**FPV racing quadcopter: product brief**

**Who and why**
- Model shops and racing clubs want a ready-built quadcopter, flown through goggles from its own video picture.
- Their pilots bring a battery pack, radio and goggles. They hit gates, repair the craft at the field and race again.

**Volume**
- 1,000 a year.

**Performance**
- 190 mm class, measured diagonally between motor axes, with five-inch (127 mm) propellers whose discs don't overlap.
- Full thrust of 9 N per rotor, in bursts.
- A two-minute heat on one pack.
- At most 420 g without the pack, but with the recording camera.
- Pilot's view adjustable at the field from 10 to 40 degrees upward.

**Must carry or fit**
- Pack: four lithium polymer cells, 16.8 V full, 1,300 mAh, 155 g, about 72 x 35 x 33 mm, XT60 plug. The pilot slides it to balance the craft.
- Recording camera: 50 g, body 35 wide, 17 high and 55 mm long, own cell, removed by hand.
- Spares: motors with M3 holes on 16 and 19 mm, boards on a 30.5 mm M3 square, propellers for an M5 stud.
- Video antenna: 5.8 GHz, SMA.

**Use and safety**
- Outdoors in dry weather, with knocks and hard landings.
- The structure must not shadow the video link or the 2.4 GHz control link.
- Motors stop within a second of losing the control link.
- A broken structural part can be changed with hand tools, without soldering.

**Our shop**
- We machine metal and plastics, cut and form sheet, and print prototypes. Suppliers cast, forge, mould, stamp, heat-treat, grind, coat and assemble electronics.

# The design

**What 190 mm and five inches leave open**

The craft may weigh 420 g and the pack weighs 155 g. I aim for 380 g, so 535 g takes off. Hovering needs 0.535 x 9.81 / 4 = 1.3 N a rotor. Full thrust is 9 N, seven times that, and it's the load that sizes the arms.

The diagonal and the propellers nearly settle the plan. In a square X the axes stand 190 / 1.414 = 134.4 mm apart. My propeller tips sweep a radius of 63.4 mm, so neighbouring discs clear each other by 7.6 mm. A stretched X on the same diagonal, say 110 mm wide, would make the discs overlap. Only a nearly square X works, so I make it square.

**One plate, and what it is made of**

Separate arms would be easy to replace, but each needs a clamped joint just where bending is greatest. I choose one flat plate, 3 mm thick, with arms 18 mm wide. Braces 8 mm wide join neighbouring motor pads, so a sideways blow on one pad is shared with the next arms. All four braces weigh about 14 g (4 x 103 x 8 x 3 mm at 1.4 g/cm3).

The material is a real choice. Carbon-epoxy is several times as strong and stiff. It also conducts, so it shadows the aerials and can short a chafed lead, and it's about a seventh heavier. Phenolic laminate insulates and lets radio through. At the board-screw hole the arm's net width is 14.8 mm and the lever to the motor is 73 mm: 9 x 73 / (14.8 x 3² / 6) = 30 MPa, against a bending strength of roughly 100 MPa. The hole's edge roughly doubles that to 60 MPa, so a single burst is safe. Fatigue from repeated bursts isn't shown yet.

Stiffness is the price. With a modulus near 8 GPa, an unbraced arm rises 9 x 73³ / (3 x 8,000 x 40.5) = 3.6 mm at full thrust. With 35 g of motor and propeller on its end it swings at about 40 Hz. A second plate on top would stiffen it, but adds some 50 g, more than the 40 g of mass reserve. I take the single phenolic plate and put arm vibration, fatigue and crash strength first on the test list. If it fails there, the same outline can be cut from glass-epoxy, which is stiffer and stronger and also lets radio through, but is about a third heavier.

**The motors**

A three-blade propeller needs about 0.1 N m at 23,000 rpm for 9 N, or 240 W. I drive it directly, because a gearbox would add mass and a part to break. An outrunner with a 22 x 5 mm stator gives 4.15 mN m per ampere: 0.104 N m at 25 A in bursts and 0.062 N m at 15 A steadily. Steady thrust is therefore about 5.6 N, over four times what hovering needs.

We could buy complete motors. I buy wound stators, magnets and bearings, and make the metal parts, so that foot, lead exit and cooling windows suit this frame. The base is turned from 6061-T6 and then milled. It has a tube for two 3 x 8 x 3 bearings and a foot with M3 threads on 16 and 19 mm. The bell is 7075-T6, with its M5 propeller stud in one piece. A mild steel ring with a 1.25 mm wall carries the flux of 14 magnets, which leave an air gap of 0.2 mm to the stator.

Thrust pulls the bell upward. It passes through a press fit into the 3 mm hardened shaft, then through a clip and shim into the lower bearing. The fit is 0.008 to 0.020 mm tight. I estimate over 100 N of grip at its loosest and warm, against 9 N, and a pull test must confirm it. Driving torque goes from the magnets through the bell to the propeller and never loads the shaft.

The propellers are injection-moulded polycarbonate, two of each hand, with equal hands on each diagonal so that their torques cancel.

**Boards between plate and deck**

Speed controllers on the arms would sit in the propeller wash, but also where gates hit, and each would need its own battery leads. I put all four on one 36 mm board, with the flight controller above it on the same 30.5 mm square. The stack's screw tips end 17 mm above the plate. Four turned aluminium posts hold a 2 mm deck at 20 mm.

Cooling is the weak point of this. In still air I estimate 30 K per watt. At 60 A the board loses about 8.5 W, which only moving air can carry away. It mustn't run at high current on a bench without a fan. That can burn someone, so a temperature sensor in the middle of the board eases the throttle. The header between the boards has no free pin, so the four speed controllers read it themselves and ease all motors alike. Its limit is to be found by test, with one motor running and with all four.

Three 20 AWG leads run along each arm to pads on top of the lower board. Two 14 AWG battery leads are tied to a short tail on the plate, so a tug on the plug doesn't reach the solder. There's no fuse or switch: the pilot disarms by radio and pulls the plug.

**The pod: two cameras at two angles**

A moulded shell would need its own tool. Two side plates, a roof and the deck come from 2 mm laminate on the same router as the main plate. The bought flight camera is 28 mm over its pivot bosses, so three 28 mm cross posts set the gap. Deck and roof are 0.08 mm wider than that, and the pod screws clamp them tight.

The flight camera turns between the upper and lower cross posts. Its lens parts meet them at about 6 and 47 degrees, so the posts are also the stops.

The recording camera lies on the side plates' top edges and a foam pad between them, under a hook-and-loop strap. The roof slopes 30 degrees, which levels the recorded picture when the craft leans 30 degrees forward.

The pack goes under the plate on two rubber pads. They are 3 mm thick and the screw heads 1.65 mm high, so the pack sits 1.35 mm clear of them. Its strap passes round the plate's 38 mm waist.

Under the pack the strap also holds a tray, so that a stone doesn't strike the cells in a hard landing. It is milled from 3 mm polycarbonate, 39 x 76 mm, which is 2 mm past the pack all round, and carries 3 mm of foam. The middle 46 mm of its underside is 1 mm shallower: there the 0.8 mm strap runs clear of the ground, and pack and tray can slide 15 mm either way together. Thin double-sided tape holds the tray to the strap, so that it stays on the craft while the pack is changed. To balance the craft, the pilot peels the tray off, slides it with the pack and presses it on again. The model shows the tray strapped up without a pack.

The video antenna screws onto a jack in a bent aluminium angle behind the pod, and the receiver's aerial runs back through the same angle in a nylon tube. A 15 N knock on the antenna's head, 70 mm from the jack, gives 15 x 70 / 6.9 = 150 MPa at the jack hole. The angle yields at about 19 N, and the head then sinks toward the rear propellers. In plan, the angle's edge is only 2.5 mm from the propeller tips, and the arms' bending at full thrust takes up to 1.6 mm of that. The aerial tube's end lies over the right rear disc, about 13 mm above the blades at rest. A blade that strikes head, angle or tube can shatter and hurt someone, so a plastic bracket must replace the angle, stand further from the discs and keep a knocked head or tube out of them; its shape and strength have to be worked out.

**Building and repairing it**

Motors are built aside and screwed on from below. The lower board is seated, its leads are soldered from above, and the flight controller plugs on over it. Posts, deck and antenna angle follow, and the radio harness is plugged in from behind. The pod is closed from the left once the camera is connected. The tray is strapped on last, as it covers the board and post screws.

To change the main plate, I take off tray, pod and deck, undo the motor and board screws and cut the cable tie. Motors and lower board then lift off together, still soldered. A new motor does need soldering.

**Against the brief**

- Size: met, 190 mm, with 7.6 mm between discs at rest. At full thrust an unbraced arm leans its motor by 0.074 rad, or 1.6 mm at the propeller, which still leaves about 5 mm.
- Thrust: 9 N in bursts by calculation, to be tested on a stand.
- Mass: 380 g by estimate, against 420 g, with 10 g of it for the tray and its foam; to be weighed. The plastic bracket isn't in that estimate and must fit into the 40 g left, or into 23 g if the main plate, now about 50 g, has to be glass-epoxy and gains a third.
- Heat: 80% of 1.3 Ah at an estimated mean of 26 A lasts 1.04 / 26 h = 2.4 minutes, against two; to be tested.
- View: tilt met, 6 to 47 degrees. At 40 degrees the recording camera's lens begins about 37 degrees above the pilot's line of sight, so whether it shows in a wide picture is to be tested.
- Pack, recording camera, spares and SMA antenna: met at the stated interfaces.
- Radio: the plates let it through, but the angle, motors and pack don't. The angle is structure, so this is missed until its plastic successor is in. The aluminium posts are structure too; at 5 mm thick they should shadow little, which the range test must confirm. Range to be tested in every attitude.
- Link loss: a firmware setting, to be tested. It turns the bridges off, so the propellers coast. Whether noticing the loss and running down fit into one second has to be worked out; if not, the bridges must brake first.
- Repair: met for plates and posts, though a new deck means easing the transmitter's two supply wires out of the harness plug. A broken motor needs soldering, but it isn't a structural part, and racers' motors are commonly soldered.
- Dry weather: met; the boards are bare, so rain is excluded.
- Volume: not shown. 1,000 craft a year need 4,000 motor bases and 4,000 bells from our machines, whose hours have to be worked out before series production.
- Knocks: missed at the antenna, where about 19 N bends the angle and the head sinks toward the rear propellers; the rest is to be tested. The soft arms, the 0.2 mm air gap and the antenna angle are where I expect trouble. The craft has no feet, so it also lands on its pack. A dented cell can catch fire, so the strap also holds the padded hard tray under the pack, which drop tests must prove.

The model that follows still lacks the plastic bracket. I won't release it for flight without that bracket, a tested limit for the temperature sensor and a tray that has passed its drop tests.

design.py (build123d, millimetres) builds the pieces and their assembly, and ends with product, the parts list, where each made piece names the folder of its shop programs. Its other words: bodies: what moves as one, the first standing still; joins: how the copies of a body hold; joints: a tree, each at 0 in the pose drawn; holds_by: the pair that keeps a setting, or hand, or load; stops: copies that meet at the end of a range; cables: drawn only; order: each copy with the way it comes from, and how far; show: about six seconds of the product at work; in_place: wound, tied or threaded where it sits; yearly: how many are made in a year; spec: the ratings, loads, sizes and flows of such a product; drives: what moves each axis; tools: tool points with their payload; balances: it walks, flies, swims or balances; tolerances: datums, sizes and fits that matter, by piece. Part 1 of 2:

FILE: design.py
"""Five-inch FPV racing quadcopter on a braced 190 mm X frame. The nose points to -y, the craft's left is +x."""
import math

from build123d import *


# ---- Main plate
DIAGONAL = 190
MOTOR_XY = DIAGONAL / 2 / math.sqrt(2)
PLATE_T, POD_T = 3, 2
BATTERY_PAD = (42, 18, 3)  # it stands 1.35 proud of the screw heads that it surrounds
BATTERY_PAD_Y, PAD_BAY, HEAD_ROOM_D = 17.5, (24.6, 7.2), 6.2
PACK_TRAY, TRAY_PAD_T, TRAY_WAY = (39, 76, 3), 3, (46, 1)  # it lies under the pack; the way is the strap's, length and depth
PLATE_Z = BATTERY_PAD[2] + TRAY_PAD_T + PACK_TRAY[2]  # drawn without its pack, the craft stands on the tray
TOP = PLATE_Z + PLATE_T  # the plate's top face: heights below count from here
ARM_W, WAIST_W, WAIST_R = 18, 38, 5
BRACE_W, BRACE_IN, BRACE_R = 8, 61.3, 218  # width, nearest point to the centre, radius of that edge
PAD_R, SCALLOPS, SCALLOP_R, SCALLOP_AT, SCALLOP_STEP = 15.8, 4, 4.5, 18.4, 45
WINDOW_R, CORNER_R = 2, 1.5
CLIP_HOLE_D, M3_HOLE, M2_HOLE = 7.5, 3.2, 2.2
MOTOR_HOLES = (16, 19)  # 16 x 19 motor foot, M3
STACK_PITCH = 30.5  # 30.5 flight-stack square, M3
POST_X, POST_Y, POST_LOBE_R = 9, 22.5, 4
TAIL_W, TAIL_END, TAIL_HEAD, TAIL_R = 11, 36, (15.6, 3), 1.1  # carries the battery lead
BATTERY_STRAP_W, BATTERY_STRAP_T, BATTERY_STRAP_X = 15, 0.8, 20.3  # it goes round the waist, outside the pack's edges

# ---- Posts
POST_D, POST_L, CROSS_POST_L = 5, 20, 28
M3_CORE, POST_THREAD_L, POST_DRILL_L, POST_CHAMFER = 2.5, 7, 9.5, 0.2

# ---- Pod; places on the side plates are (y, height)
POD_IN = CROSS_POST_L / 2
POD_OUT = POD_IN + POD_T
DECK_Z = POST_L
DECK_TOP = DECK_Z + POD_T
DECK_END, DECK_SHOULDER, DECK_NOSE = 26.5, 18, 11.5
LUG_Y, LUG_DROP, LUG_PLAY, DECK_TAB_Y = 11, 2.5, 0.2, 5.3
LEAD_SLOT, LEAD_SLOT_Y = (10, 5.5), 15.25
TAB_PLAY, RELIEF_D, SLOT_RELIEF_D, DOG_BONE = 0.05, 1.8, 1.2, 0.38
SLOT_W = POD_T + TAB_PLAY  # POD_T is set to each lot of sheet, and the slots follow it
POD_GRIP = 0.04  # deck and roof are so much wider a side than the cross posts, so that the pod screws clamp them
NOSE_CENTRE, NOSE_R = (0.3, 41), 25
UPPER_POST, LOWER_POST, REAR_POST = (-6.5, 60), (-17, 30), (18.5, 35.5)
PIVOT, SPARE_JACK, TIE_HOLE, TIE_HOLE_D = (0, 39), (10, 37.5), (13.5, 27), 2.5
SMA_HOLE, SMA_THREAD, SMA_PITCH = 6.5, 6.35, 0.706  # SMA, 1/4-36 UNS
# The roof's own axes start at the upper post: u runs back down the slope, v stands square on it.
ROOF_SLOPE, ROOF_EDGE_V, ROOF_END_U = 30, 4, 37.5
ROOF_V, ROOF_U, ROOF_TABS = 0.5, (2.8, 36), ((3.2, 6.2), (30.5, 33.5))
ROOF_WINDOW = (12, 16)
CAMERA_PAD = (24, 28, 2)
STRAP_U, STRAP_W, STRAP_T, STRAP_V, STRAP_SLOT_W = 18, 20, 1, -0.9, 1.8
ANTENNA_PLATE_W, ANTENNA_PLATE_T, ANTENNA_BEND_R = 25, 1.5, 1.5  # an angle under the deck's rear screws
ANTENNA_FOOT_Y, ANTENNA_PLATE_Y, ANTENNA_PLATE_TOP = 18.5, 29, 41  # its toe, its inner face, its top
JACK_Z, AERIAL, GROMMET_HOLE = 32, (-8, 37), 5  # AERIAL is (x, height)

# ---- Motor, 2205; heights count from its foot
MOTOR_D, MOTOR_H, SEAT_Z = 27.9, 31.7, 16.7
FOOT_H, FOOT_RING_Z, LEAD_WAY_Z, FOOT_RING_R, LEG_W, LEG_ROOT_R, VENT_R = 3.2, 1.5, 2.3, 12.6, 6.5, 2.6, 1.5
TUBE_D, TUBE_TOP, STEP_D, TUBE_BORE = 9.6, 10.5, 11.2, 6.8
BEARING_ID, BEARING_OD, BEARING_W, BEARING_SEAT = 3, 8, 3, 7.99  # MR83ZZ
LEAD_IN = 0.3
STATOR_D, STATOR_H, STATOR_Z, TEETH = 22, 5, 5, 12
YOKE_R, TOOTH_W, SHOE_R, SLOT_GAP, BOND = 6, 1.6, 10.3, 1.3, 0.05
COIL_ROWS = ((6.3, 3, 6.6), (9.9, 4.6, 7.8))  # radius, width, height
RING_Z, RING_H, RING_CHAMFER = 3.6, 7.6, 0.15
RING_BORE = 25.4  # a wall of 1.25 carries the magnets' flux below the steel's knee
RING_TOP = RING_Z + RING_H
POLES, MAGNET_W, MAGNET_H, MAGNET_TOP, AIR_GAP = 14, 4.3, 6, 10, 0.2
RING_PRESS, COMB_H, RECESS_R = 0.04, 2, 11.9  # the bell's spigot: an unbroken band, and under it a comb that spaces the magnets
SPIGOT_Z = MAGNET_TOP - COMB_H
FINS, FIN_GAP, FIN_R, FIN_ROOT_R, RIM_TOP = 10, 5.6, 10.5, 1.3, 11.8
POCKET_OUT_R, WINDOW_IN_R = 11.8, 11.2
BELL_UNDER, BELL_TOP, BELL_TOP_R, BELL_HUB_D, SEAT_D = 14.8, 15.8, 11.7, 8, 11
STUD_D, STUD_PITCH, STUD_THREAD_Z, STUD_TIP, STUD_TIP_D = 5, 0.8, 22.8, 1.8, 1.8  # M5 propeller stud
SHIM_D, SHIM_T = 4.5, 0.3
BELL_HUB_Z = TUBE_TOP + SHIM_T
SHAFT_D, SHAFT_BORE, SHAFT_END, SHAFT_CHAMFER = 3, 2.98, -2, 0.3
SHAFT_TOP, SHAFT_NOSE, PILOT_D, PILOT_L = 15.8, (2.4, 1), 2.8, 0.5  # the shaft is pressed home on the bore's flat floor, short of the stud
CLIP_D, CLIP_T, CLIP_GROOVE_W, END_FLOAT = 2.3, 0.6, 0.7, 0.1  # DIN 6799 2.3
CLIP_Z = -SHIM_T - END_FLOAT - CLIP_T
LEAD_D, LEAD_PITCH, LEAD_Z, LEAD_START = 1.8, 1.9, 1.25, 8.6
SLEEVE_FROM, SLEEVE_L, SLEEVE_WALL = 14.5, 17, 0.3

# ---- Propeller, 5 x 4 x 3
HUB_D, HUB_H, HUB_BORE, HUB_DRAFT, BLADES, ROOT_R = 13.5, 7, 5.1, 1, 3, 0.4
BLADE_EDGE, BLADE_NOSE = 1.1, 0.6  # the thinnest wall that the melt fills, and the bevel beyond it
HUB_WALL, HUB_POCKETS = 1.4, 6
BLADE_ROWS = (  # radius; leading and trailing edge across the blade; their heights; thickness
    (4.2, 4.0, -4.0, 5.8, 1.2, 2.2),
    (10, 5.1, -5.3, 6.1, 0.8, 2.0),
    (18, 6.3, -7.0, 6.3, 0.6, 1.7),
    (28, 7.0, -8.0, 6.4, 0.6, 1.5),
    (38, 6.8, -8.0, 6.2, 0.9, 1.4),
    (48, 5.9, -7.2, 5.8, 1.5, 1.35),
    (56, 4.7, -6.1, 5.3, 2.2, 1.3),
    (60.5, 3.7, -5.3, 5.0, 2.6, 1.25),
    (63.2, 2.2, -4.6, 4.6, 2.9, 1.2),
)
NUT_FLANGE_D, NUT_AF, NUT_HEX_TOP, NUT_H = 10.6, 8, 4, 6

# ---- Board stack
BOARD, BOARD_T, BOARD_R = 36, 1.6, 2
SENSOR = (1.6, 0.8, 0.8)  # a thermistor between the four bridges
LOW_SPACER, HIGH_SPACER, SPACER_D = 2.5, 6, 5
ESC_Z = LOW_SPACER
ESC_TOP = ESC_Z + BOARD_T
FC_Z = ESC_TOP + HIGH_SPACER
FC_TOP = FC_Z + BOARD_T
TAB_END, TAB_W, TAB_HOLE_X, TAB_HOLE_D, XT60_PITCH = 33.5, 16, 29, 4.5, 7.2  # takes an XT60
STITCHES, STITCH_R, STITCH_STEP, STITCH_D = 7, 3.2, 40, 0.4  # small plated holes round each of the two
BATTERY_HOLE, BATTERY_HOLE_D, BATTERY_LEAD_D = (4, 14.9), 3.6, 3.4
PHASE_X, PHASE_Y = 16.3, (2.0, 6.0, 10.0)  # the motor leads end on top of the speed controller, where the iron reaches them
PIN_ROW_Y, PIN_ROW, PIN_PITCH, PIN_HOLE = -16.3, 8, 2.54, 1
SOCKET_H, SOCKET_L, SOCKET_DEPTH, PLUG_OUT, WIRE_D, WIRE_PITCH = 2.9, 4.25, 3, 2, 0.8, 1  # JST SH
SIDE_SOCKET_X, PLUG_GRIP = 13, 0.04
LINK_Y, LINK_PITCH, LINK_BODY, LINK_PIN, LINK_PIN_L, LINK_BASE_H = -12.2, 1.27, (5.4, 3.2), 0.4, 3, 1.6  # 2 x 4 header from board to board
LEAD_SOCKET_Y = 13
CAPACITOR_D, CAPACITOR_L, CAPACITOR_Y = 8, 11.5, 26
CAPACITOR_HOLE, CAPACITOR_HOLE_D = (1.75, 16.8), 0.8
XT60, XT60_COVER = (15.6, 16, 8), (13, 6, 6.4)
PIGTAIL_Y, PIGTAIL_R, PIGTAIL_TURN, PLUG_DROOP = 34, 15, 73, 21  # the lead turns aside behind the tie, and the plug's nose lies on the floor
PLUG_PAD, PLUG_PAD_Y = (TAIL_W, 8, 1.5), 31
TIED_Z = PLUG_PAD[2] + BATTERY_LEAD_D / 2
CAPACITOR_Z = TIED_Z + math.sqrt(((CAPACITOR_D + BATTERY_LEAD_D) / 2) ** 2 - BATTERY_HOLE[0] ** 2)  # it lies on both leads
TIE_Y, TIE_W, TIE_T, TIE_HEAD = 30.5, 2.5, 1, (4.5, 4.5, 3.5)

# ---- Cameras and radio
TILT = 40
CAMERA_W, CAMERA_BACK, CAMERA_SHOULDER, CAMERA_FRONT, CAMERA_NOSE = 25, 4, -3.5, -9, 17
CAMERA_SOCKET, CAMERA_THREAD_L, WASHER_T, WAVE_WASHER_T = (4, 4), 6.5, 0.3, 0.5
LOCK_RING_D, LOCK_RING_Y, LOCK_RING_T, LENS_D, LENS_Y, LENS_L, LENS_GLASS_D = 16.5, -14, 2.5, 14, -22.5, 5, 9.5
RECORDER_W, RECORDER_H, RECORDER_L, RECORDER_U = 35, 17, 55, -12.5
RECORDER_LENS_D, RECORDER_LENS_L, RECORDER_GLASS_D = 17, 7.5, 13
RECORDER_FACET, COLLAR_L, FLARE_R, SEAM = 3, 2, 13, 0.5
BUCKLE_X, BUCKLE_V, BUCKLE_T, BUCKLE_L, BUCKLE_H, BUCKLE_BAR = 21.5, 11, 2.6, 27, 10, 2.5
STRAP_TAIL_V, STRAP_BULGE = -13, 3.5
TRANSMITTER, TRANSMITTER_Y = (18, 23, 3.4), -1
RECEIVER, RECEIVER_Y = (12, 18, 3), -2
AERIAL_D, AERIAL_BORE, AERIAL_L, GROMMET_D, GROMMET_LIP, AERIAL_COAX_D = 3, 1.5, 36, 7, 1.5, 1.1  # 31 of bared core lies in the tube
JACK_L, JACK_FLANGE_T, JACK_FERRULE, JACK_COAX_D = 11, 2, (3, 4), 1.4
SMA_AF, JACK_NUT_T, SMA_GRIP, SMA_PLUG_L = 8, 1.8, 6, 8
STEM_D, STEM_STRAIGHT, STEM_R, STEM_ANGLE, STEM_RUN, STEM_ROLL = 3.4, 6.5, 45, 40, 5, 17
HEAD_D, NECK_D, NECK_L, HEAD_SEAM, HEAD_TOP, HEAD_WALL = 33, 6, 10, 14, 24, 0.9

ON_FLOOR = (Align.CENTER, Align.CENTER, Align.MIN)
SIDES = (-1, 1)


def turned(point, angle):
    c, s = math.cos(math.radians(angle)), math.sin(math.radians(angle))
    return point[0] * c - point[1] * s, point[0] * s + point[1] * c


def on_roof(u, v):
    """A place on the side plate from the roof's axes."""
    y, z = turned((u, v), -ROOF_SLOPE)
    return UPPER_POST[0] + y, UPPER_POST[1] + z


def near(sketch, *points):
    """The corners of a sketch that lie nearest to the points."""
    return [sketch.vertices().sort_by_distance((*p, 0))[0] for p in points]


def profile(*points):
    """A half section (radius, z) to revolve."""
    with BuildSketch(Plane.XZ) as section:
        with BuildLine():
            Polyline(*points, close=True)
        make_face()
    return section.sketch


# ================= Frame
def motor_pad():
    """A round pad with scallops on its outer (+x) side."""
    with BuildSketch() as pad:
        Circle(PAD_R)
        with PolarLocations(SCALLOP_AT, SCALLOPS, -SCALLOP_STEP * (SCALLOPS - 1) / 2, SCALLOPS * SCALLOP_STEP):
            Circle(SCALLOP_R, mode=Mode.SUBTRACT)
        fillet(pad.vertices().filter_by(lambda v: abs(v.Y) > 1), CORNER_R)
    return pad.sketch


def window(waist, lobes):
    """The opening between two arms and their brace, on the +x side; it ends at the body's waist, and round the posts if it has lobes."""
    apex = ARM_W / math.sqrt(2)
    with BuildSketch() as opening:
        Polygon((waist, apex - waist), (DIAGONAL / 2, apex - DIAGONAL / 2), (DIAGONAL / 2, DIAGONAL / 2 - apex), (waist, waist - apex), align=None)
        with Locations((BRACE_IN + BRACE_R, 0)):
            Circle(BRACE_R, mode=Mode.SUBTRACT)
        if lobes:
            with Locations((POST_Y, 0)), GridLocations(1, 2 * POST_X, 1, 2):
                Circle(POST_LOBE_R, mode=Mode.SUBTRACT)
        fillet(opening.vertices().filter_by(lambda v: v.X > BRACE_IN), WINDOW_R)
        fillet(opening.vertices().filter_by(lambda v: v.X < BRACE_IN / 2), WAIST_R)
    return opening.sketch


def make_main_plate():
    with BuildPart() as plate:
        with BuildSketch() as outline:
            for angle in (0, 90):
                Rectangle(DIAGONAL, 2 * MOTOR_XY, rotation=angle)
            with PolarLocations(BRACE_IN + BRACE_R, 4):  # the braces' outer edges
                Circle(BRACE_R - BRACE_W, mode=Mode.SUBTRACT)
            with PolarLocations(DIAGONAL / 2, 4, 45):
                add(motor_pad())
            roots = [turned((MOTOR_XY + 10, side * (MOTOR_XY - 12)), angle) for side in SIDES for angle in range(0, 360, 90)]
            fillet(near(outline, *roots), WAIST_R)
            with PolarLocations(0, 2):
                add(window(WAIST_W / 2, lobes=False), mode=Mode.SUBTRACT)
            with PolarLocations(0, 2, 90):
                add(window(POST_Y, lobes=True), mode=Mode.SUBTRACT)
            with Locations((0, POST_Y)):
                Rectangle(2 * POST_X, 2 * POST_LOBE_R)
            with Locations((0, TAIL_END)):  # the tail's head keeps the cable tie on
                Rectangle(TAIL_W, TAIL_END - POST_Y + 1, align=(Align.CENTER, Align.MAX))
                Rectangle(*TAIL_HEAD, align=(Align.CENTER, Align.MAX))
            fillet(outline.vertices().filter_by(lambda v: abs(v.X) < TAIL_HEAD[0] / 2 + 0.1 and TAIL_END - TAIL_HEAD[1] - 0.1 < v.Y < TAIL_END + 0.1), TAIL_R)
            fillet(near(outline, *[(side * TAIL_W / 2, POST_Y + POST_LOBE_R) for side in SIDES]), TAIL_R)
        extrude(amount=PLATE_T)
        with BuildSketch():
            with PolarLocations(DIAGONAL / 2, 4, 45):
                Circle(CLIP_HOLE_D / 2)
                with PolarLocations(sum(MOTOR_HOLES) / 4, 4, 45):
                    SlotCenterToCenter((MOTOR_HOLES[1] - MOTOR_HOLES[0]) / 2, M3_HOLE)
            with Locations(*STACK_HOLES, *POST_HOLES):
                Circle(M3_HOLE / 2)
        extrude(amount=PLATE_T, mode=Mode.SUBTRACT)
    return plate.part


STACK_HOLES = [(x * STACK_PITCH / 2, y * STACK_PITCH / 2) for x in SIDES for y in SIDES]
POST_HOLES = [(x * POST_X, y * POST_Y) for x in SIDES for y in SIDES]


def make_deck():
    notch, land = LUG_Y + LUG_PLAY - DECK_TAB_Y, POD_IN + POD_GRIP
    with BuildPart() as deck:
        with BuildSketch() as outline:
            half = [(DECK_NOSE, -DECK_END), (POD_OUT, -DECK_SHOULDER), (POD_OUT, DECK_SHOULDER), (DECK_NOSE, DECK_END)]
            Polygon(*half, *[(-x, -y) for x, y in half], align=None)
            fillet(outline.vertices(), 3)
            with GridLocations(1, 2 * DECK_TAB_Y + notch, 1, 2):  # notches for the side plates' lugs, with relief in their corners
                with GridLocations(2 * (land + POD_T), 1, 2, 1):
                    Rectangle(2 * POD_T, notch, mode=Mode.SUBTRACT)
                with GridLocations(2 * land, notch - RELIEF_D, 2, 2):
                    Circle(RELIEF_D / 2, mode=Mode.SUBTRACT)
            with GridLocations(1, 2 * LEAD_SLOT_Y, 1, 2):  # the leads pass through the rear one
                RectangleRounded(*LEAD_SLOT, CORNER_R, mode=Mode.SUBTRACT)
            with Locations(*POST_HOLES):
                Circle(M3_HOLE / 2, mode=Mode.SUBTRACT)
        extrude(amount=POD_T)
    return deck.part


def tab_slot(tab, along, across):
    """A square-ended slot for a tab that long; the reliefs in its corners stand along inside its ends and across inside its sides."""
    with BuildSketch() as slot:
        Rectangle(tab + TAB_PLAY, SLOT_W)
        with GridLocations(tab + TAB_PLAY - 2 * along, SLOT_W - 2 * across, 2, 2):
            Circle(SLOT_RELIEF_D / 2)
    return slot.sketch


def make_side_plate():
    deck_middle = DECK_Z + POD_T / 2
    with BuildPart() as plate:
        with BuildSketch() as outline:
            with Locations(NOSE_CENTRE):
                Circle(NOSE_R)
                Rectangle(2 * NOSE_R, 2 * NOSE_R, align=(Align.MIN, Align.CENTER))
            with Locations(Location(UPPER_POST, -ROOF_SLOPE)), Locations((ROOF_END_U, ROOF_EDGE_V)):
                Rectangle(4 * NOSE_R, 4 * NOSE_R, align=Align.MAX, mode=Mode.INTERSECT)
            with Locations((0, deck_middle + SLOT_W / 2)):
                Rectangle(4 * NOSE_R, NOSE_R, align=(Align.CENTER, Align.MAX), mode=Mode.SUBTRACT)
            fillet(near(outline, on_roof(-3, ROOF_EDGE_V)), 8)
            fillet(near(outline, on_roof(ROOF_END_U, ROOF_EDGE_V)), 4)
            with Locations((0, DECK_Z - LUG_DROP)):  # the lug that hooks under the deck's tab
                RectangleRounded(2 * LUG_Y, LUG_DROP + 3 * POD_T, 1, align=(Align.CENTER, Align.MIN))
            with Locations((0, deck_middle)):
                add(tab_slot(2 * DECK_TAB_Y, SLOT_RELIEF_D / 2, 0), mode=Mode.SUBTRACT)
                with GridLocations(2 * (LUG_Y + 2), 1, 2, 1):
                    SlotCenterToCenter(4.4, SLOT_W, mode=Mode.SUBTRACT)
            for start, end in ROOF_TABS:
                with Locations(on_roof((start + end) / 2, ROOF_V + POD_T / 2)):
                    add(tab_slot(end - start, DOG_BONE, DOG_BONE), rotation=-ROOF_SLOPE, mode=Mode.SUBTRACT)
            with Locations(on_roof(STRAP_U, STRAP_V)):
                SlotCenterToCenter(STRAP_W, STRAP_SLOT_W, rotation=-ROOF_SLOPE, mode=Mode.SUBTRACT)
            for size, places in ((M3_HOLE, CROSS_POSTS), (M2_HOLE, [PIVOT]), (SMA_HOLE, [SPARE_JACK]), (TIE_HOLE_D, [TIE_HOLE])):
                with Locations(*places):
                    Circle(size / 2, mode=Mode.SUBTRACT)
        extrude(amount=POD_T)
    return plate.part


CROSS_POSTS = [UPPER_POST, LOWER_POST, REAR_POST]


def make_roof_plate():
    start, end = ROOF_U
    with BuildPart() as roof:
        with BuildSketch():
            with Locations((0, (start + end) / 2)):
                Rectangle(2 * (POD_IN + POD_GRIP), end - start)
            for low, high in ROOF_TABS:  # a tab into each side plate, with relief at its roots
                with Locations((0, (low + high) / 2)):
                    Rectangle(2 * POD_OUT, high - low)
                    with GridLocations(2 * (POD_IN + POD_GRIP), high - low + RELIEF_D, 2, 2):
                        Circle(RELIEF_D / 2, mode=Mode.SUBTRACT)
            with Locations((0, STRAP_U)):
                RectangleRounded(*ROOF_WINDOW, WINDOW_R, mode=Mode.SUBTRACT)
        extrude(amount=POD_T)
    return roof.part


ANTENNA_FOOT_HOLES = [(s * POST_X, POST_Y) for s in SIDES]
ANTENNA_HOLES = [(SMA_HOLE, 0, JACK_Z - DECK_TOP), (GROMMET_HOLE, AERIAL[0], AERIAL[1] - DECK_TOP)]  # size, x, height over the deck


def make_antenna_plate():
    t, back, top = ANTENNA_PLATE_T, ANTENNA_PLATE_Y + ANTENNA_PLATE_T, ANTENNA_PLATE_TOP - DECK_TOP
    with BuildPart() as plate:
        with BuildSketch(Plane.YZ) as section:
            Polygon((ANTENNA_FOOT_Y, 0), (back, 0), (back, top), (ANTENNA_PLATE_Y, top), (ANTENNA_PLATE_Y, t), (ANTENNA_FOOT_Y, t), align=None)
            fillet(near(section, (ANTENNA_PLATE_Y, t)), ANTENNA_BEND_R)
            fillet(near(section, (back, 0)), ANTENNA_BEND_R + t)
        extrude(amount=ANTENNA_PLATE_W / 2, both=True)
        fillet(plate.edges().filter_by(Axis.Z).group_by(Axis.Y)[0] + plate.edges().filter_by(Axis.Y).group_by(Axis.Z)[-1], WINDOW_R)
        with Locations(*ANTENNA_FOOT_HOLES):
            Cylinder(M3_HOLE / 2, t, align=ON_FLOOR, mode=Mode.SUBTRACT)
        with BuildSketch(Plane.XZ.offset(-back)):
            for size, x, z in ANTENNA_HOLES:
                with Locations((x, z)):
                    Circle(size / 2)
        extrude(amount=t, mode=Mode.SUBTRACT)
    return plate.part


def post(length, through):
    """A post, tapped M3 at both ends; its diamond knurl is drawn plain"""
    with BuildPart() as piece:
        Cylinder(POST_D / 2, length, align=ON_FLOOR)
        chamfer(piece.edges().filter_by(GeomType.CIRCLE), POST_CHAMFER)
        with Locations(Plane.XY.offset(length), -Plane.XY):
            Cylinder(3 / 2, POST_THREAD_L, align=(Align.CENTER, Align.CENTER, Align.MAX), mode=Mode.SUBTRACT)
            Cylinder(M3_CORE / 2, length if through else POST_DRILL_L, align=(Align.CENTER, Align.CENTER, Align.MAX), mode=Mode.SUBTRACT)
    return piece.part


def make_upright_post():
    return post(POST_L, through=True)


def make_cross_post():
    return post(CROSS_POST_L, through=False)


def pad(width, length, thickness):
    with BuildPart() as piece:
        with BuildSketch():
            RectangleRounded(width, length, WINDOW_R)
        extrude(amount=thickness)
    return piece.part


def make_camera_pad():
    return pad(*CAMERA_PAD)


def battery_pad_corners():
    """A U, whose bay takes the heads of two post screws."""
    x, y, bay = BATTERY_PAD[0] / 2, BATTERY_PAD[1] / 2, PAD_BAY[0] / 2
    half = [(x, -y), (x, y), (bay, y), (bay, y - PAD_BAY[1])]
    return half + [(-px, py) for px, py in half[::-1]]


BATTERY_PAD_HOLES = [(s * STACK_PITCH / 2, STACK_PITCH / 2 - BATTERY_PAD_Y) for s in SIDES]


def make_battery_pad():
    with BuildPart() as piece:
        with BuildSketch() as outline:
            Polygon(*battery_pad_corners(), align=None)
            fillet(outline.vertices(), WINDOW_R)
            with Locations(*BATTERY_PAD_HOLES):
                Circle(HEAD_ROOM_D / 2, mode=Mode.SUBTRACT)
        extrude(amount=BATTERY_PAD[2])
    return piece.part


def make_plug_pad():
    return pad(*PLUG_PAD)


def make_pack_tray():
    """Its underside is shallower in the middle, where the strap runs clear of the ground."""
    with BuildPart() as tray:
        add(pad(*PACK_TRAY))
        Box(PACK_TRAY[0], *TRAY_WAY, align=ON_FLOOR, mode=Mode.SUBTRACT)
    return tray.part


def make_tray_pad():
    return pad(PACK_TRAY[0], PACK_TRAY[1], TRAY_PAD_T)


# ================= Motor
def make_motor_base():
    r, seat, tube = MOTOR_D / 2, BEARING_SEAT / 2, TUBE_D / 2
    with BuildPart() as base:
        revolve(profile((seat + LEAD_IN, 0), (r, 0), (r, FOOT_H), (STEP_D / 2, FOOT_H), (STEP_D / 2, STATOR_Z), (tube, STATOR_Z),
                        (tube, TUBE_TOP - LEAD_IN), (tube - LEAD_IN, TUBE_TOP), (seat + LEAD_IN, TUBE_TOP), (seat, TUBE_TOP - LEAD_IN),
                        (seat, TUBE_TOP - BEARING_W), (TUBE_BORE / 2, TUBE_TOP - BEARING_W), (TUBE_BORE / 2, BEARING_W), (seat, BEARING_W),
                        (seat, LEAD_IN)), Axis.Z)
        with BuildSketch():  # four notches leave a cross of legs under the ring
            with PolarLocations(0, 4):
                add(foot_notch())
        extrude(amount=FOOT_RING_Z, mode=Mode.SUBTRACT)
        extrude(foot_notch(), amount=LEAD_WAY_Z, mode=Mode.SUBTRACT)  # one is deeper, for the leads
        with BuildSketch():
            with PolarLocations(0, 4):
                add(foot_vent())
        extrude(amount=FOOT_H, mode=Mode.SUBTRACT)
        with Locations(*FOOT_HOLES):
            Cylinder(3 / 2, FOOT_H, align=ON_FLOOR, mode=Mode.SUBTRACT)
    return base.part


FOOT_HOLES = [(s * MOTOR_HOLES[0] / 2, 0) for s in SIDES] + [(0, s * MOTOR_HOLES[1] / 2) for s in SIDES]


def foot_notch():
    with BuildSketch() as notch:
        with Locations((LEG_W / 2, LEG_W / 2)):
            RectangleRounded(MOTOR_D / 2, MOTOR_D / 2, LEG_ROOT_R, align=Align.MIN)
    return notch.sketch


def foot_vent():
    with BuildSketch() as vent:
        add(foot_notch())
        Circle(FOOT_RING_R, mode=Mode.INTERSECT)
        fillet(near(vent, (FOOT_RING_R, 0), (0, FOOT_RING_R)), VENT_R)
    return vent.sketch


def make_bearing_outer_ring():
    with BuildPart() as ring:  # with balls and shields
        r, shield = BEARING_OD / 2, BEARING_OD / 2 - 0.7
        revolve(profile((2.3, 0.2), (shield, 0.2), (shield, 0), (r - 0.15, 0), (r, 0.15), (r, BEARING_W - 0.15), (r - 0.15, BEARING_W),
                        (shield, BEARING_W), (shield, BEARING_W - 0.2), (2.3, BEARING_W - 0.2)), Axis.Z)
    return ring.part


def tube(outer, bore, height):
    with BuildPart() as piece:
        with BuildSketch():
            Circle(outer / 2)
            Circle(bore / 2, mode=Mode.SUBTRACT)
        extrude(amount=height)
    return piece.part


def make_bearing_inner_ring():
    return tube(4.5, BEARING_ID, BEARING_W)


def make_shim():
    return tube(SHIM_D, BEARING_ID + BOND, SHIM_T)


TOOTH_START = 360 / TEETH / 2


def make_stator_core():
    with BuildPart() as core:
        with BuildSketch(Plane.XY.offset(STATOR_Z)):
            Circle(STATOR_D / 2)
            Circle(SHOE_R, mode=Mode.SUBTRACT)
            with PolarLocations(SHOE_R, TEETH):
                Rectangle(3, SLOT_GAP, mode=Mode.SUBTRACT)
            with PolarLocations(0, TEETH, TOOTH_START):
                Rectangle(SHOE_R + 0.2, TOOTH_W, align=(Align.MIN, Align.CENTER))
            Circle(YOKE_R)
            Circle((TUBE_D + BOND) / 2, mode=Mode.SUBTRACT)
        extrude(amount=STATOR_H)
        chamfer(core.edges().filter_by(GeomType.CIRCLE).filter_by(lambda e: e.radius < STEP_D / 2), 0.2)
    return core.part


def make_winding():
    middle = STATOR_Z + STATOR_H / 2
    with BuildPart() as coil:
        for radius, width, height in COIL_ROWS:
            with BuildSketch(Plane.YZ.offset(radius)), Locations((0, middle)):
                RectangleRounded(width, height, 1.1)
        loft()
        with Locations((0, 0, middle)):
            Box(STATOR_D, TOOTH_W, STATOR_H, mode=Mode.SUBTRACT)
    with BuildPart() as winding:
        with PolarLocations(0, TEETH, TOOTH_START):
            add(coil.part)
        with BuildSketch(Plane.XY.offset(STATOR_Z - 1)):  # the wires that cross from coil to coil
            Circle(YOKE_R + 0.9)
            Circle(YOKE_R, mode=Mode.SUBTRACT)
        extrude(amount=0.8)
        with BuildSketch(Plane.XY.offset(LEAD_Z - 0.6)):  # the delta's three tails
            with Locations(*[turned((LEAD_START, k * LEAD_PITCH), 45) for k in (-1, 0, 1)]):
                Circle(0.5)
        extrude(amount=STATOR_Z - 0.2 - (LEAD_Z - 0.6))
    return winding.part


def fin_gaps(inner, outer):
    """The ten gaps between the bell's fins, from one radius to another."""
    with BuildSketch() as gaps:
        with PolarLocations((inner + outer) / 2, FINS):
            RectangleRounded(outer - inner, FIN_GAP, FIN_ROOT_R)
    return gaps.sketch


def make_bell():
    r, spigot, stud, bore, pilot = MOTOR_D / 2, (RING_BORE + RING_PRESS) / 2, STUD_D / 2, SHAFT_BORE / 2, PILOT_D / 2
    with BuildPart() as bell:
        revolve(profile((0, SHAFT_TOP), (pilot, SHAFT_TOP), (pilot, SHAFT_TOP - PILOT_L), (bore, SHAFT_TOP - PILOT_L), (bore, BELL_HUB_Z + 0.2), (bore + 0.2, BELL_HUB_Z),
                        (BELL_HUB_D / 2, BELL_HUB_Z), (BELL_HUB_D / 2, BELL_UNDER), (FIN_R, BELL_UNDER), (FIN_R, BELL_HUB_Z),
                        (RECESS_R, BELL_HUB_Z), (RECESS_R, SPIGOT_Z), (spigot - LEAD_IN, SPIGOT_Z), (spigot, SPIGOT_Z + LEAD_IN), (spigot, RING_TOP),
                        (r, RING_TOP), (r, RIM_TOP), (BELL_TOP_R, BELL_TOP), (SEAT_D / 2, BELL_TOP), (SEAT_D / 2, SEAT_Z), (stud, SEAT_Z),
                        (stud, MOTOR_H - STUD_TIP), (STUD_TIP_D / 2, MOTOR_H), (0, MOTOR_H)), Axis.Z)
        # Pockets from below and notches from above meet in windows, whose fins pump air through the coils; the rim under them stays whole.
        with BuildSketch(Plane.XY.offset(BELL_HUB_Z)):
            add(fin_gaps(FIN_R - 2 * FIN_ROOT_R, POCKET_OUT_R))
        extrude(amount=BELL_UNDER - BELL_HUB_Z, mode=Mode.SUBTRACT)
        with BuildSketch(Plane.XY.offset(RIM_TOP)):
            add(fin_gaps(WINDOW_IN_R, r + 2 * FIN_ROOT_R))
        extrude(amount=BELL_TOP - RIM_TOP, mode=Mode.SUBTRACT)
        with BuildSketch(Plane.XY.offset(SPIGOT_Z)):  # the comb
            with PolarLocations(RECESS_R, POLES):
                Rectangle(MAGNET_W, MAGNET_W + BOND)
        extrude(amount=COMB_H, mode=Mode.SUBTRACT)
    return bell.part


def make_flux_ring():
    with BuildPart() as ring:
        with BuildSketch(Plane.XY.offset(RING_Z)):
            Circle(MOTOR_D / 2)
            Circle(RING_BORE / 2, mode=Mode.SUBTRACT)
        extrude(amount=RING_H)
        chamfer(ring.edges().filter_by(GeomType.CIRCLE), RING_CHAMFER)
    return ring.part


def make_magnet():
    with BuildPart() as magnet:
        with BuildSketch(Plane.XY.offset(MAGNET_TOP)):
            Circle((RING_BORE - BOND) / 2)
            Circle(STATOR_D / 2 + AIR_GAP, mode=Mode.SUBTRACT)
            Rectangle(RING_BORE, MAGNET_W, align=(Align.MIN, Align.CENTER), mode=Mode.INTERSECT)
        extrude(amount=-MAGNET_H)
    return magnet.part


def make_motor_shaft():
    r = SHAFT_D / 2
    with BuildPart() as shaft:
        revolve(profile((0, SHAFT_END), (r - SHAFT_CHAMFER, SHAFT_END), (r, SHAFT_END + SHAFT_CHAMFER), (r, SHAFT_TOP - SHAFT_NOSE[1]),
                        (SHAFT_NOSE[0] / 2, SHAFT_TOP), (0, SHAFT_TOP)), Axis.Z)
        with BuildSketch(Plane.XY.offset(CLIP_Z)):
            Circle(SHAFT_D)
            Circle(CLIP_D / 2, mode=Mode.SUBTRACT)
        extrude(amount=CLIP_GROOVE_W, mode=Mode.SUBTRACT)
    return shaft.part


def make_lead_sleeve():
    with BuildPart() as sleeve:
        with BuildSketch(Plane.YZ.offset(SLEEVE_FROM)), Locations((0, LEAD_Z)):
            SlotCenterToCenter(2 * LEAD_PITCH, LEAD_PITCH + 2 * SLEEVE_WALL)
            SlotCenterToCenter(2 * LEAD_PITCH, LEAD_PITCH, mode=Mode.SUBTRACT)
        extrude(amount=SLEEVE_L)
    return sleeve.part


# ================= Propellers
def blade_line(row, hand, side):
    """Points across a blade from its trailing to its leading edge: on its curved back (side 1), its flat face (-1) or midway (0)."""
    _, lead, trail, lead_z, trail_z, thickness = row
    lead, trail, points = lead - abs(side) * BLADE_NOSE, trail + abs(side) * BLADE_NOSE, []
    for f in (0, 0.15, 0.35, 0.6, 0.85, 1):
        swell = math.sin(math.pi * f ** 1.3) ** 0.8 if 0 < f < 1 else 0
        half = (BLADE_EDGE + (thickness - BLADE_EDGE) * swell) / 2
        points.append((hand * (trail + f * (lead - trail)), trail_z + f * (lead_z - trail_z) - BLADE_EDGE / 2 + (1 + side) * half))
    return points


def propeller(hand):
    """hand: 1 lifts when it turns anticlockwise from above, -1 clockwise."""
    with BuildPart() as blade:
        for row in BLADE_ROWS:
            back, middle, face = (blade_line(row, hand, side) for side in (1, 0, -1))
            with BuildSketch(Plane.YZ.offset(row[0])):
                with BuildLine():
                    Spline(*back)
                    Polyline(back[-1], middle[-1], face[-1], face[0], middle[0], back[0])
                make_face()
        loft()
    r, lean = HUB_D / 2, HUB_H / 2 * math.tan(math.radians(HUB_DRAFT))
    with BuildPart() as piece:
        revolve(profile((0, 0), (r - lean, 0), (r, HUB_H / 2), (r - lean, HUB_H), (0, HUB_H)), Axis.Z)
        with PolarLocations(0, BLADES):
            add(blade.part)
        fillet(piece.edges().filter_by(GeomType.BSPLINE).filter_by(lambda e: all(math.hypot((e @ t).X, (e @ t).Y) < r + 0.1 for t in (0, 1))), ROOT_R)
        bore = HUB_BORE / 2
        revolve(profile((0, 0), (bore + lean, 0), (bore, HUB_H / 2), (bore + lean, HUB_H), (0, HUB_H)), Axis.Z, mode=Mode.SUBTRACT)
        with BuildSketch() as pockets:  # the hub is cored out from below, between ribs
            Circle(r - HUB_WALL)
            Circle(bore + HUB_WALL, mode=Mode.SUBTRACT)
            with PolarLocations(0, HUB_POCKETS):
                Rectangle(r, HUB_WALL, align=(Align.MIN, Align.CENTER), mode=Mode.SUBTRACT)
            fillet(pockets.vertices(), 0.4)
        extrude(amount=HUB_H - 2, taper=HUB_DRAFT, mode=Mode.SUBTRACT)
        fillet(piece.faces().filter_by(Plane.XY).group_by(Axis.Z)[1].edges(), ROOT_R - 0.15)
    return piece.part


def make_anticlockwise_propeller():
    return propeller(1)


def make_clockwise_propeller():
    return propeller(-1)


def make_propeller_nut():
    with BuildPart() as nut:
        with BuildSketch():
            RegularPolygon(NUT_AF / 2, 6, major_radius=False)
        extrude(amount=NUT_HEX_TOP)
        collar = NUT_AF / 2 - 0.2
        revolve(profile((0, 0), (NUT_FLANGE_D / 2, 0), (NUT_FLANGE_D / 2, 0.8), (collar, 1.7), (collar, NUT_H - 0.6), (collar - 0.6, NUT_H), (0, NUT_H)), Axis.Z)
        Cylinder(STUD_D / 2, NUT_H, align=ON_FLOOR, mode=Mode.SUBTRACT)
    return nut.part


# ================= Boards and their fittings
TAB_HOLES = [(TAB_HOLE_X, s * XT60_PITCH / 2) for s in SIDES]
STITCH_HOLES = [[(x + dx, y + math.copysign(1, y) * dy) for dx, dy in (turned((0, STITCH_R), (k - STITCHES // 2) * STITCH_STEP) for k in range(STITCHES))] for x, y in TAB_HOLES]
BATTERY_HOLES = [(s * BATTERY_HOLE[0], BATTERY_HOLE[1]) for s in SIDES]
CAPACITOR_HOLES = [(s * CAPACITOR_HOLE[0], CAPACITOR_HOLE[1]) for s in SIDES]
PIN_HOLES = [((k - (PIN_ROW - 1) / 2) * PIN_PITCH, PIN_ROW_Y) for k in range(PIN_ROW)]


def make_speed_controller():
    with BuildPart() as board:
        with BuildSketch() as outline:
            Rectangle(BOARD, BOARD)
            Rectangle(TAB_END, TAB_W, align=(Align.MIN, Align.CENTER))
            fillet(outline.vertices(), BOARD_R)
            for size, places in ((M3_HOLE, STACK_HOLES), (TAB_HOLE_D, TAB_HOLES), *((STITCH_D, ring) for ring in STITCH_HOLES),
                                 (BATTERY_HOLE_D, BATTERY_HOLES), (CAPACITOR_HOLE_D, CAPACITOR_HOLES)):
                with Locations(*places):
                    Circle(size / 2, mode=Mode.SUBTRACT)
        extrude(amount=BOARD_T)
    return board.part


def make_flight_controller():
    with BuildPart() as board:
        with BuildSketch():
            RectangleRounded(BOARD, BOARD, BOARD_R)
            for size, places in ((M3_HOLE, STACK_HOLES), (PIN_HOLE, PIN_HOLES)):
                with Locations(*places):
                    Circle(size / 2, mode=Mode.SUBTRACT)
        extrude(amount=BOARD_T)
    return board.part


def make_low_spacer():
    return tube(SPACER_D, M3_HOLE, LOW_SPACER)


def make_high_spacer():
    return tube(SPACER_D, M3_HOLE, HIGH_SPACER)


def make_temperature_sensor():
    with BuildPart() as sensor:
        Box(*SENSOR, align=ON_FLOOR)
    return sensor.part


def socket(ways):
    """A JST SH socket, standing on its back with its mouth up."""
    with BuildPart() as piece:
        Box(ways * WIRE_PITCH + 2, SOCKET_H, SOCKET_L, align=ON_FLOOR)
        with Locations((0, 0, SOCKET_L - SOCKET_DEPTH)):
            Box(ways * WIRE_PITCH + 0.8, SOCKET_H - 1, SOCKET_DEPTH, align=ON_FLOOR, mode=Mode.SUBTRACT)
    return piece.part


def plug(ways):
    """Its plug, drawn where it sits in the socket."""
    with BuildPart() as piece:
        with Locations((0, 0, SOCKET_L - SOCKET_DEPTH)):
            Box(ways * WIRE_PITCH + 0.8 + PLUG_GRIP, SOCKET_H - 1, SOCKET_DEPTH, align=ON_FLOOR)
        with Locations((0, 0, SOCKET_L)):
            Box(ways * WIRE_PITCH + 2, SOCKET_H - 1, PLUG_OUT, align=ON_FLOOR)
    return piece.part


def make_side_socket():
    return socket(8)


def make_lead_socket():
    return socket(6)


def make_harness_plug():
    return plug(6)


def make_lead_plug():
    return plug(3)


def link_pins(side):
    with BuildSketch() as pins:
        with GridLocations(LINK_PITCH, LINK_PITCH, 4, 2):
            Rectangle(side, side)
    return pins.sketch


def make_link_plug():
    with BuildPart() as header:
        Box(*LINK_BODY, LINK_BASE_H, align=ON_FLOOR)
        extrude(link_pins(LINK_PIN), amount=LINK_BASE_H + LINK_PIN_L)
    return header.part


def make_link_socket():
    with BuildPart() as piece:
        Box(*LINK_BODY, HIGH_SPACER - LINK_BASE_H, align=ON_FLOOR)
        extrude(link_pins(LINK_PIN - PLUG_GRIP / 2), amount=LINK_PIN_L + 0.5, mode=Mode.SUBTRACT)
    return piece.part


def make_capacitor():
    wire, sleeve, foot, reach = 0.6, 1, ESC_Z - 0.5 - CAPACITOR_Z, CAPACITOR_HOLE[1] - CAPACITOR_Y
    with BuildPart() as capacitor:
        with BuildSketch(Plane.XZ):
            Circle(CAPACITOR_D / 2)
        extrude(amount=-CAPACITOR_L)
        fillet(capacitor.edges().filter_by(GeomType.CIRCLE), 0.6)
        for x, _ in CAPACITOR_HOLES:
            with BuildLine(Plane.YZ.offset(x)) as leg:
                FilletPolyline((0, 0), (reach, 0), (reach, foot), radius=1)
            with BuildSketch(Plane(leg.line @ 0, z_dir=leg.line % 0)):
                Circle(wire / 2)
            sweep()
        with BuildSketch(Plane.XZ), GridLocations(2 * CAPACITOR_HOLE[0], 1, 2, 1):  # the sleeves on its legs
            Circle(sleeve / 2)
        extrude(amount=-reach - 1.5)
    return capacitor.part


def make_battery_plug():
    """An XT60, male, with the cover that closes over its solder cups; the leads enter at the origin."""
    width, length, height = XT60
    with BuildPart() as piece:
        with BuildSketch(Plane.XZ):
            RectangleRounded(XT60_COVER[0], XT60_COVER[2], 2)
            with GridLocations(XT60_PITCH, 1, 2, 1):
                Circle(BATTERY_LEAD_D / 2 + 0.1, mode=Mode.SUBTRACT)
        extrude(amount=-XT60_COVER[1])
        with BuildSketch(Plane.XZ.offset(-XT60_COVER[1])) as face:
            Rectangle(width, height)
            chamfer(face.vertices().group_by(Axis.X)[0], 2.5)  # the key
        extrude(amount=-length)
        with BuildSketch(Plane.XZ.offset(-XT60_COVER[1] - length)):
            offset(face.sketch_local, -0.8, kind=Kind.INTERSECTION)
            with GridLocations(XT60_PITCH, 1, 2, 1):
                Circle(3.5 / 2, mode=Mode.SUBTRACT)
        extrude(amount=length / 2, mode=Mode.SUBTRACT)
    return piece.part


def make_cable_tie():
    """Drawn tight round the plate's tail, both battery leads and the capacitor that lies on them."""
    lead, can = BATTERY_LEAD_D / 2, CAPACITOR_D / 2
    side = BATTERY_HOLE[0] + lead
    slope = math.atan2(CAPACITOR_Z - TIED_Z, BATTERY_HOLE[0]) + math.asin((can - lead) / (can + lead))
    knee, peak = TIED_Z + lead * math.tan(math.pi / 4 - slope / 2), CAPACITOR_Z + can / math.cos(slope)
    with BuildSketch() as bundle:
        Polygon((TAIL_W / 2, -PLATE_T), (TAIL_W / 2, 0), (side, TIED_Z), (side, knee), (0, peak), (-side, knee), (-side, TIED_Z), (-TAIL_W / 2, 0), (-TAIL_W / 2, -PLATE_T), align=None)
        fillet(bundle.vertices().sort_by(Axis.Y)[-1], can)
    with BuildPart() as tie:
        with BuildSketch(Plane.XZ):
            offset(bundle.sketch, TIE_T)
            add(bundle.sketch, mode=Mode.SUBTRACT)
        extrude(amount=TIE_W / 2, both=True)
        with Locations(Location((side + TIE_T / 2, 0, TIED_Z), (0, 90, 0))):
            Box(*TIE_HEAD, align=ON_FLOOR)
    return tie.part


# ================= Flight camera: it looks along -y, and its pivot is the x axis
def make_flight_camera():
    with BuildPart() as camera:
        for y, size, radius in ((CAMERA_BACK, CAMERA_W, 1.5), (CAMERA_SHOULDER, CAMERA_W, 1.5), (CAMERA_FRONT, CAMERA_NOSE, 3)):
            with BuildSketch(Plane.XZ.offset(-y)):
                RectangleRounded(size, size, radius)
        loft(ruled=True)
        with BuildSketch(Plane.XZ):  # the lens holder, M12 x 0.5
            Circle(LENS_D / 2 + 0.5)
        extrude(amount=-LOCK_RING_Y)
        Cylinder(3, 2 * POD_IN, rotation=(0, 90, 0))  # the pivot bosses, tapped M2
        with BuildSketch(*[Plane.YZ.offset(s * (POD_IN - CAMERA_THREAD_L / 2)) for s in SIDES]):
            Circle(1)
        extrude(amount=CAMERA_THREAD_L / 2, both=True, mode=Mode.SUBTRACT)
        with Locations(CAMERA_SOCKET_PLACE), Locations((0, 0, SOCKET_L - SOCKET_DEPTH)):  # its socket
            Box(3 * WIRE_PITCH + 0.8, SOCKET_H - 1, SOCKET_DEPTH, align=ON_FLOOR, mode=Mode.SUBTRACT)
    return camera.part


CAMERA_SOCKET_PLACE = Location((CAMERA_SOCKET[0], CAMERA_BACK - SOCKET_L, CAMERA_SOCKET[1]), (-90, 0, 0))


def make_flight_lens():
    with BuildPart() as lens:
        with BuildSketch(Plane.XZ.offset(-LOCK_RING_Y)):
            Circle(LOCK_RING_D / 2)
            with PolarLocations(LOCK_RING_D / 2, 24):
                Circle(0.4, mode=Mode.SUBTRACT)
        extrude(amount=LOCK_RING_T)
        with BuildSketch(Plane.XZ.offset(-LOCK_RING_Y)):
            Circle(12 / 2)
        extrude(amount=LOCK_RING_Y - LENS_Y - LENS_L)
        with BuildSketch(Plane.XZ.offset(-LENS_Y)):
            Circle(LENS_D / 2)
        extrude(amount=-LENS_L)
        chamfer(lens.faces().sort_by(Axis.Y)[0].edges(), 0.4)
        with BuildSketch(Plane.XZ.offset(-LENS_Y)):
            Circle(LENS_GLASS_D / 2)
        extrude(amount=-1.5, mode=Mode.SUBTRACT)
    return lens.part


def glass(diameter, rim, crown):
    with BuildPart() as piece:
        with BuildSketch(Plane.XZ):
            with BuildLine():
                Polyline((0, rim + crown), (0, 0), (diameter / 2, 0), (diameter / 2, rim))
                TangentArc((0, rim + crown), (diameter / 2, rim), tangent=(1, 0))
            make_face()
        revolve(axis=Axis.Z)
    return piece.part


def make_flight_glass():
    return glass(LENS_GLASS_D, 0.5, 0.8)


# ================= Recording camera, in the roof's axes (y is u, z is v), and its strap
RECORDER_V = ROOF_EDGE_V + RECORDER_H / 2


def recorder_plan():
    with BuildSketch() as plan:
        with Locations((0, RECORDER_U + RECORDER_L / 2)):
            Rectangle(RECORDER_W, RECORDER_L)
        chamfer(plan.vertices().group_by(Axis.Y)[0], RECORDER_FACET)
        fillet(plan.vertices(), 2.5)
    return plan.sketch


def recorder_flare():
    """The front swells in a hollow curve into the collar behind the lens."""
    collar, tip = RECORDER_H / 2 - 0.1, RECORDER_U - COLLAR_L
    with BuildPart() as flare:
        with BuildSketch(Plane.XY.offset(RECORDER_V)):
            with BuildLine():
                Polyline((FLARE_R, RECORDER_U), (FLARE_R, RECORDER_U + 3), (0, RECORDER_U + 3), (0, tip), (collar, tip))
                RadiusArc((collar, tip), (FLARE_R, RECORDER_U), 7)
            make_face()
        revolve(axis=Axis((0, 0, RECORDER_V), (0, 1, 0)))
        with BuildSketch(Plane.XZ), Locations((0, RECORDER_V)):
            Circle(collar + 0.05)
            Rectangle(RECORDER_W, RECORDER_H - 4)
        extrude(amount=RECORDER_L, mode=Mode.INTERSECT)
    return flare.part


def make_recording_camera():
    with BuildPart() as camera:
        with BuildSketch(Plane.XY.offset(ROOF_EDGE_V)):
            add(recorder_plan())
        extrude(amount=RECORDER_H)
        chamfer(camera.edges().group_by(Axis.Z)[-1], 1.8)
        chamfer(camera.edges().group_by(Axis.Z)[0], 1)
        add(recorder_flare())
        with BuildSketch(Plane.XY.offset(RECORDER_V)):  # the seam of the two shells, which runs out in the flare
            offset(recorder_plan(), COLLAR_L + 1)
            offset(recorder_plan(), -SEAM, mode=Mode.SUBTRACT)
            Rectangle(RECORDER_LENS_D + 2, RECORDER_L, align=(Align.CENTER, Align.MAX), mode=Mode.SUBTRACT)
        extrude(amount=SEAM / 2, both=True, mode=Mode.SUBTRACT)
        with BuildSketch(Plane.XZ.offset(COLLAR_L - RECORDER_U)), Locations((-10, RECORDER_V + 4.3)):  # microphone
            Circle(0.5)
        extrude(amount=-COLLAR_L - 2, mode=Mode.SUBTRACT)
        for side in SIDES:  # a pin hole low in each front corner
            with Locations(Location((side * (RECORDER_W - RECORDER_FACET) / 2, RECORDER_U + RECORDER_FACET / 2, ROOF_EDGE_V + 2), (90, side * 45, 0))):
                Cylinder(0.4, 3, mode=Mode.SUBTRACT)
        with BuildSketch(Plane.XY.offset(ROOF_EDGE_V + RECORDER_H)), Locations((0, RECORDER_U + 13)):  # two keys and a lamp
            with GridLocations(22, 1, 2, 1):
                RectangleRounded(6, 5, 1.5)
            with Locations((0, -6)):
                Circle(0.9)
        extrude(amount=0.4)
    return camera.part

def make_recording_lens():
    r, length = RECORDER_LENS_D / 2, RECORDER_LENS_L - COLLAR_L
    with BuildPart() as lens:
        revolve(profile((0, 0), (r, 0), (r, length - 0.8), (r - 0.6, length), (RECORDER_GLASS_D / 2, length), (RECORDER_GLASS_D / 2, length - 1.5), (0, length - 1.5)), Axis.Z)
    return lens.part


def make_recording_glass():
    return glass(RECORDER_GLASS_D, 0.8, 1.6)


def band(points, radius, thickness, width):
    """Webbing that follows the points (x, z) with round bends, and lies width wide along y."""
    with BuildPart() as piece:
        with BuildSketch(Plane.XZ):
            with BuildLine():
                FilletPolyline(*points, radius=radius)
                offset(amount=thickness / 2, side=Side.BOTH)
            make_face()
        extrude(amount=width / 2, both=True)
    return piece.part


STRAP_SIDE = RECORDER_W / 2 + STRAP_T / 2
STRAP_UNDER = STRAP_V + (STRAP_SLOT_W - STRAP_T) / 2  # tight against the top of the side plates' slots
STRAP_OVER = ROOF_EDGE_V + RECORDER_H + STRAP_T / 2
STRAP_IN, STRAP_OUT = (BUCKLE_X + side * (BUCKLE_T + STRAP_T) / 2 for side in SIDES)
BUCKLE_EYE = BUCKLE_H / 2 - BUCKLE_BAR - STRAP_T / 2


def make_strap_loop():
    """The loop tape: from its eye on the buckle, under the roof, over the camera and into the buckle again."""
    return band([(STRAP_IN, BUCKLE_V - BUCKLE_H / 2 - 1), (STRAP_IN, BUCKLE_V - BUCKLE_EYE), (STRAP_OUT, BUCKLE_V - BUCKLE_EYE), (STRAP_OUT, ROOF_EDGE_V + 1), (POD_OUT + 1, STRAP_UNDER),
                 (-POD_OUT - 1.5, STRAP_UNDER), (-STRAP_SIDE, ROOF_EDGE_V), (-STRAP_SIDE, STRAP_OVER), (STRAP_SIDE, STRAP_OVER),
                 (STRAP_SIDE, BUCKLE_V + BUCKLE_EYE), (BUCKLE_X - 0.9, BUCKLE_V + BUCKLE_EYE)], 1.5, STRAP_T, STRAP_W)


def make_strap_tail():
    """The hook tape that is sewn to its end, pulled back over the camera and pressed on."""
    side, over = STRAP_SIDE + STRAP_T, STRAP_OVER + STRAP_T
    return band([(BUCKLE_X, BUCKLE_V + BUCKLE_EYE), (STRAP_OUT, BUCKLE_V + BUCKLE_EYE), (STRAP_OUT, BUCKLE_V + 7), (side, over + 2), (6, over + STRAP_BULGE),
                 (-side + 3, over + 1), (-side - 0.5, over - 2), (-side, STRAP_TAIL_V)], 1.5, STRAP_T, STRAP_W)


def make_buckle():
    with BuildPart() as buckle:
        with BuildSketch(Plane.YZ):
            RectangleRounded(BUCKLE_L, BUCKLE_H, 3)
            RectangleRounded(STRAP_W + 1, BUCKLE_H - 2 * BUCKLE_BAR, 0.4, mode=Mode.SUBTRACT)
        extrude(amount=BUCKLE_T / 2, both=True)
    return buckle.part


def make_battery_strap():
    """Drawn closed up round the plate's waist and the tray, with no pack between them"""
    drop = PLATE_Z - TRAY_WAY[1]
    with BuildPart() as strap:
        with BuildSketch(Plane.XZ), Locations((0, (PLATE_T - drop) / 2)):
            RectangleRounded(2 * (BATTERY_STRAP_X + BATTERY_STRAP_T), PLATE_T + drop + 2 * BATTERY_STRAP_T, BATTERY_STRAP_T)
            Rectangle(2 * BATTERY_STRAP_X, PLATE_T + drop, mode=Mode.SUBTRACT)
        extrude(amount=BATTERY_STRAP_W / 2, both=True)
    return strap.part


# ================= Radio
def sleeved(width, length, height):
    with BuildPart() as piece:
        Box(width, length, height, align=ON_FLOOR)
        fillet(piece.edges().filter_by(Axis.Y), 1)
    return piece.part


def make_video_transmitter():
    return sleeved(*TRANSMITTER)


def make_receiver():
    return sleeved(*RECEIVER)


def make_aerial_grommet():
    bore, neck, lip, t = (AERIAL_D + BOND) / 2, GROMMET_HOLE / 2, GROMMET_D / 2, ANTENNA_PLATE_T
    with BuildPart() as grommet:
        revolve(profile((bore, -GROMMET_LIP), (lip, -GROMMET_LIP), (lip, 0), (neck, 0), (neck, t), (lip, t), (lip, t + GROMMET_LIP), (bore, t + GROMMET_LIP)), Axis.Z)
        fillet(grommet.edges().filter_by(GeomType.CIRCLE).group_by(SortBy.RADIUS)[-1].sort_by(Axis.Z)[::3], 1)
    return grommet.part


def make_aerial_tube():
    with BuildPart() as piece:
        Cylinder(AERIAL_D / 2, AERIAL_L, align=ON_FLOOR)
        fillet(piece.edges().sort_by(Axis.Z)[-1], 1)
        Cylinder(AERIAL_BORE / 2, AERIAL_L - 1, align=ON_FLOOR, mode=Mode.SUBTRACT)
    return piece.part


def make_antenna_jack():
    with BuildPart() as jack:  # along z, from the antenna plate's inner face
        with BuildSketch():
            RegularPolygon(SMA_AF / 2, 6, major_radius=False)
        extrude(amount=-JACK_FLANGE_T)
        with BuildSketch(Plane.XY.offset(-JACK_FLANGE_T)):
            Circle(JACK_FERRULE[0] / 2)
        extrude(amount=-JACK_FERRULE[1])
        Cylinder(SMA_THREAD / 2, JACK_L, align=ON_FLOOR)
    return jack.part


def hex_nut(flats, bore, height):
    with BuildPart() as nut:
        with BuildSketch():
            RegularPolygon(flats / 2, 6, major_radius=False)
            Circle(bore / 2, mode=Mode.SUBTRACT)
        extrude(amount=height)
    return nut.part


def make_jack_nut():
    return hex_nut(SMA_AF, SMA_THREAD, JACK_NUT_T)


def make_antenna_plug():
    with BuildPart() as piece:
        with BuildSketch():
            RegularPolygon(SMA_AF / 2, 6, major_radius=False)
        extrude(amount=SMA_PLUG_L)
        Cylinder(STEM_D / 2 + 0.6, SMA_PLUG_L + 4, align=ON_FLOOR)
        Cylinder(SMA_THREAD / 2, SMA_GRIP, align=ON_FLOOR, mode=Mode.SUBTRACT)
        Cylinder(STEM_D / 2, SMA_PLUG_L + 4, align=ON_FLOOR, mode=Mode.SUBTRACT)
    return piece.part


LOBE_Z = (HEAD_SEAM + HEAD_TOP) / 2 - 1.5


def make_antenna_stem():
    with BuildPart() as stem:  # semi-rigid coaxial cable, from the jack's face along y
        with BuildLine(Plane.YZ):
            Line((0, 0), (STEM_STRAIGHT, 0))
            bend = JernArc((STEM_STRAIGHT, 0), (1, 0), STEM_R, STEM_ANGLE)
            PolarLine(bend @ 1, STEM_RUN + LOBE_Z, STEM_ANGLE)
        with BuildSketch(Plane.XZ):
            Circle(STEM_D / 2)
        sweep()
    return stem.part


BEND_END = (STEM_STRAIGHT + STEM_R * math.sin(math.radians(STEM_ANGLE)), STEM_R * (1 - math.cos(math.radians(STEM_ANGLE))))


def make_antenna_base():
    r, floor = HEAD_D / 2, NECK_L + HEAD_WALL
    with BuildPart() as base:
        with BuildSketch(Plane.XZ) as section:
            Polygon((STEM_D / 2, 0), (NECK_D / 2, 0), (NECK_D / 2 + 0.3, NECK_L), (r, NECK_L), (r, HEAD_SEAM), (r - HEAD_WALL, HEAD_SEAM),
                    (r - HEAD_WALL, floor), (STEM_D / 2, floor), align=None)
            fillet(near(section, (r, NECK_L)), 3.3)
            fillet(near(section, (r - HEAD_WALL, floor)), 3.3 - HEAD_WALL)
            fillet(near(section, (NECK_D / 2, NECK_L)), 2.5)
        revolve(axis=Axis.Z)
        for angle in range(45, 360, 90):  # four gussets
            with BuildSketch(Plane.XZ.rotated((0, 0, angle))):
                with BuildLine():
                    Polyline((NECK_D / 2 - 0.2, 3), (NECK_D / 2 - 0.2, NECK_L + 0.3), (8, NECK_L + 0.3))
                    RadiusArc((NECK_D / 2 - 0.2, 3), (8, NECK_L + 0.3), 12)
                make_face()
            extrude(amount=0.5, both=True)
    return base.part
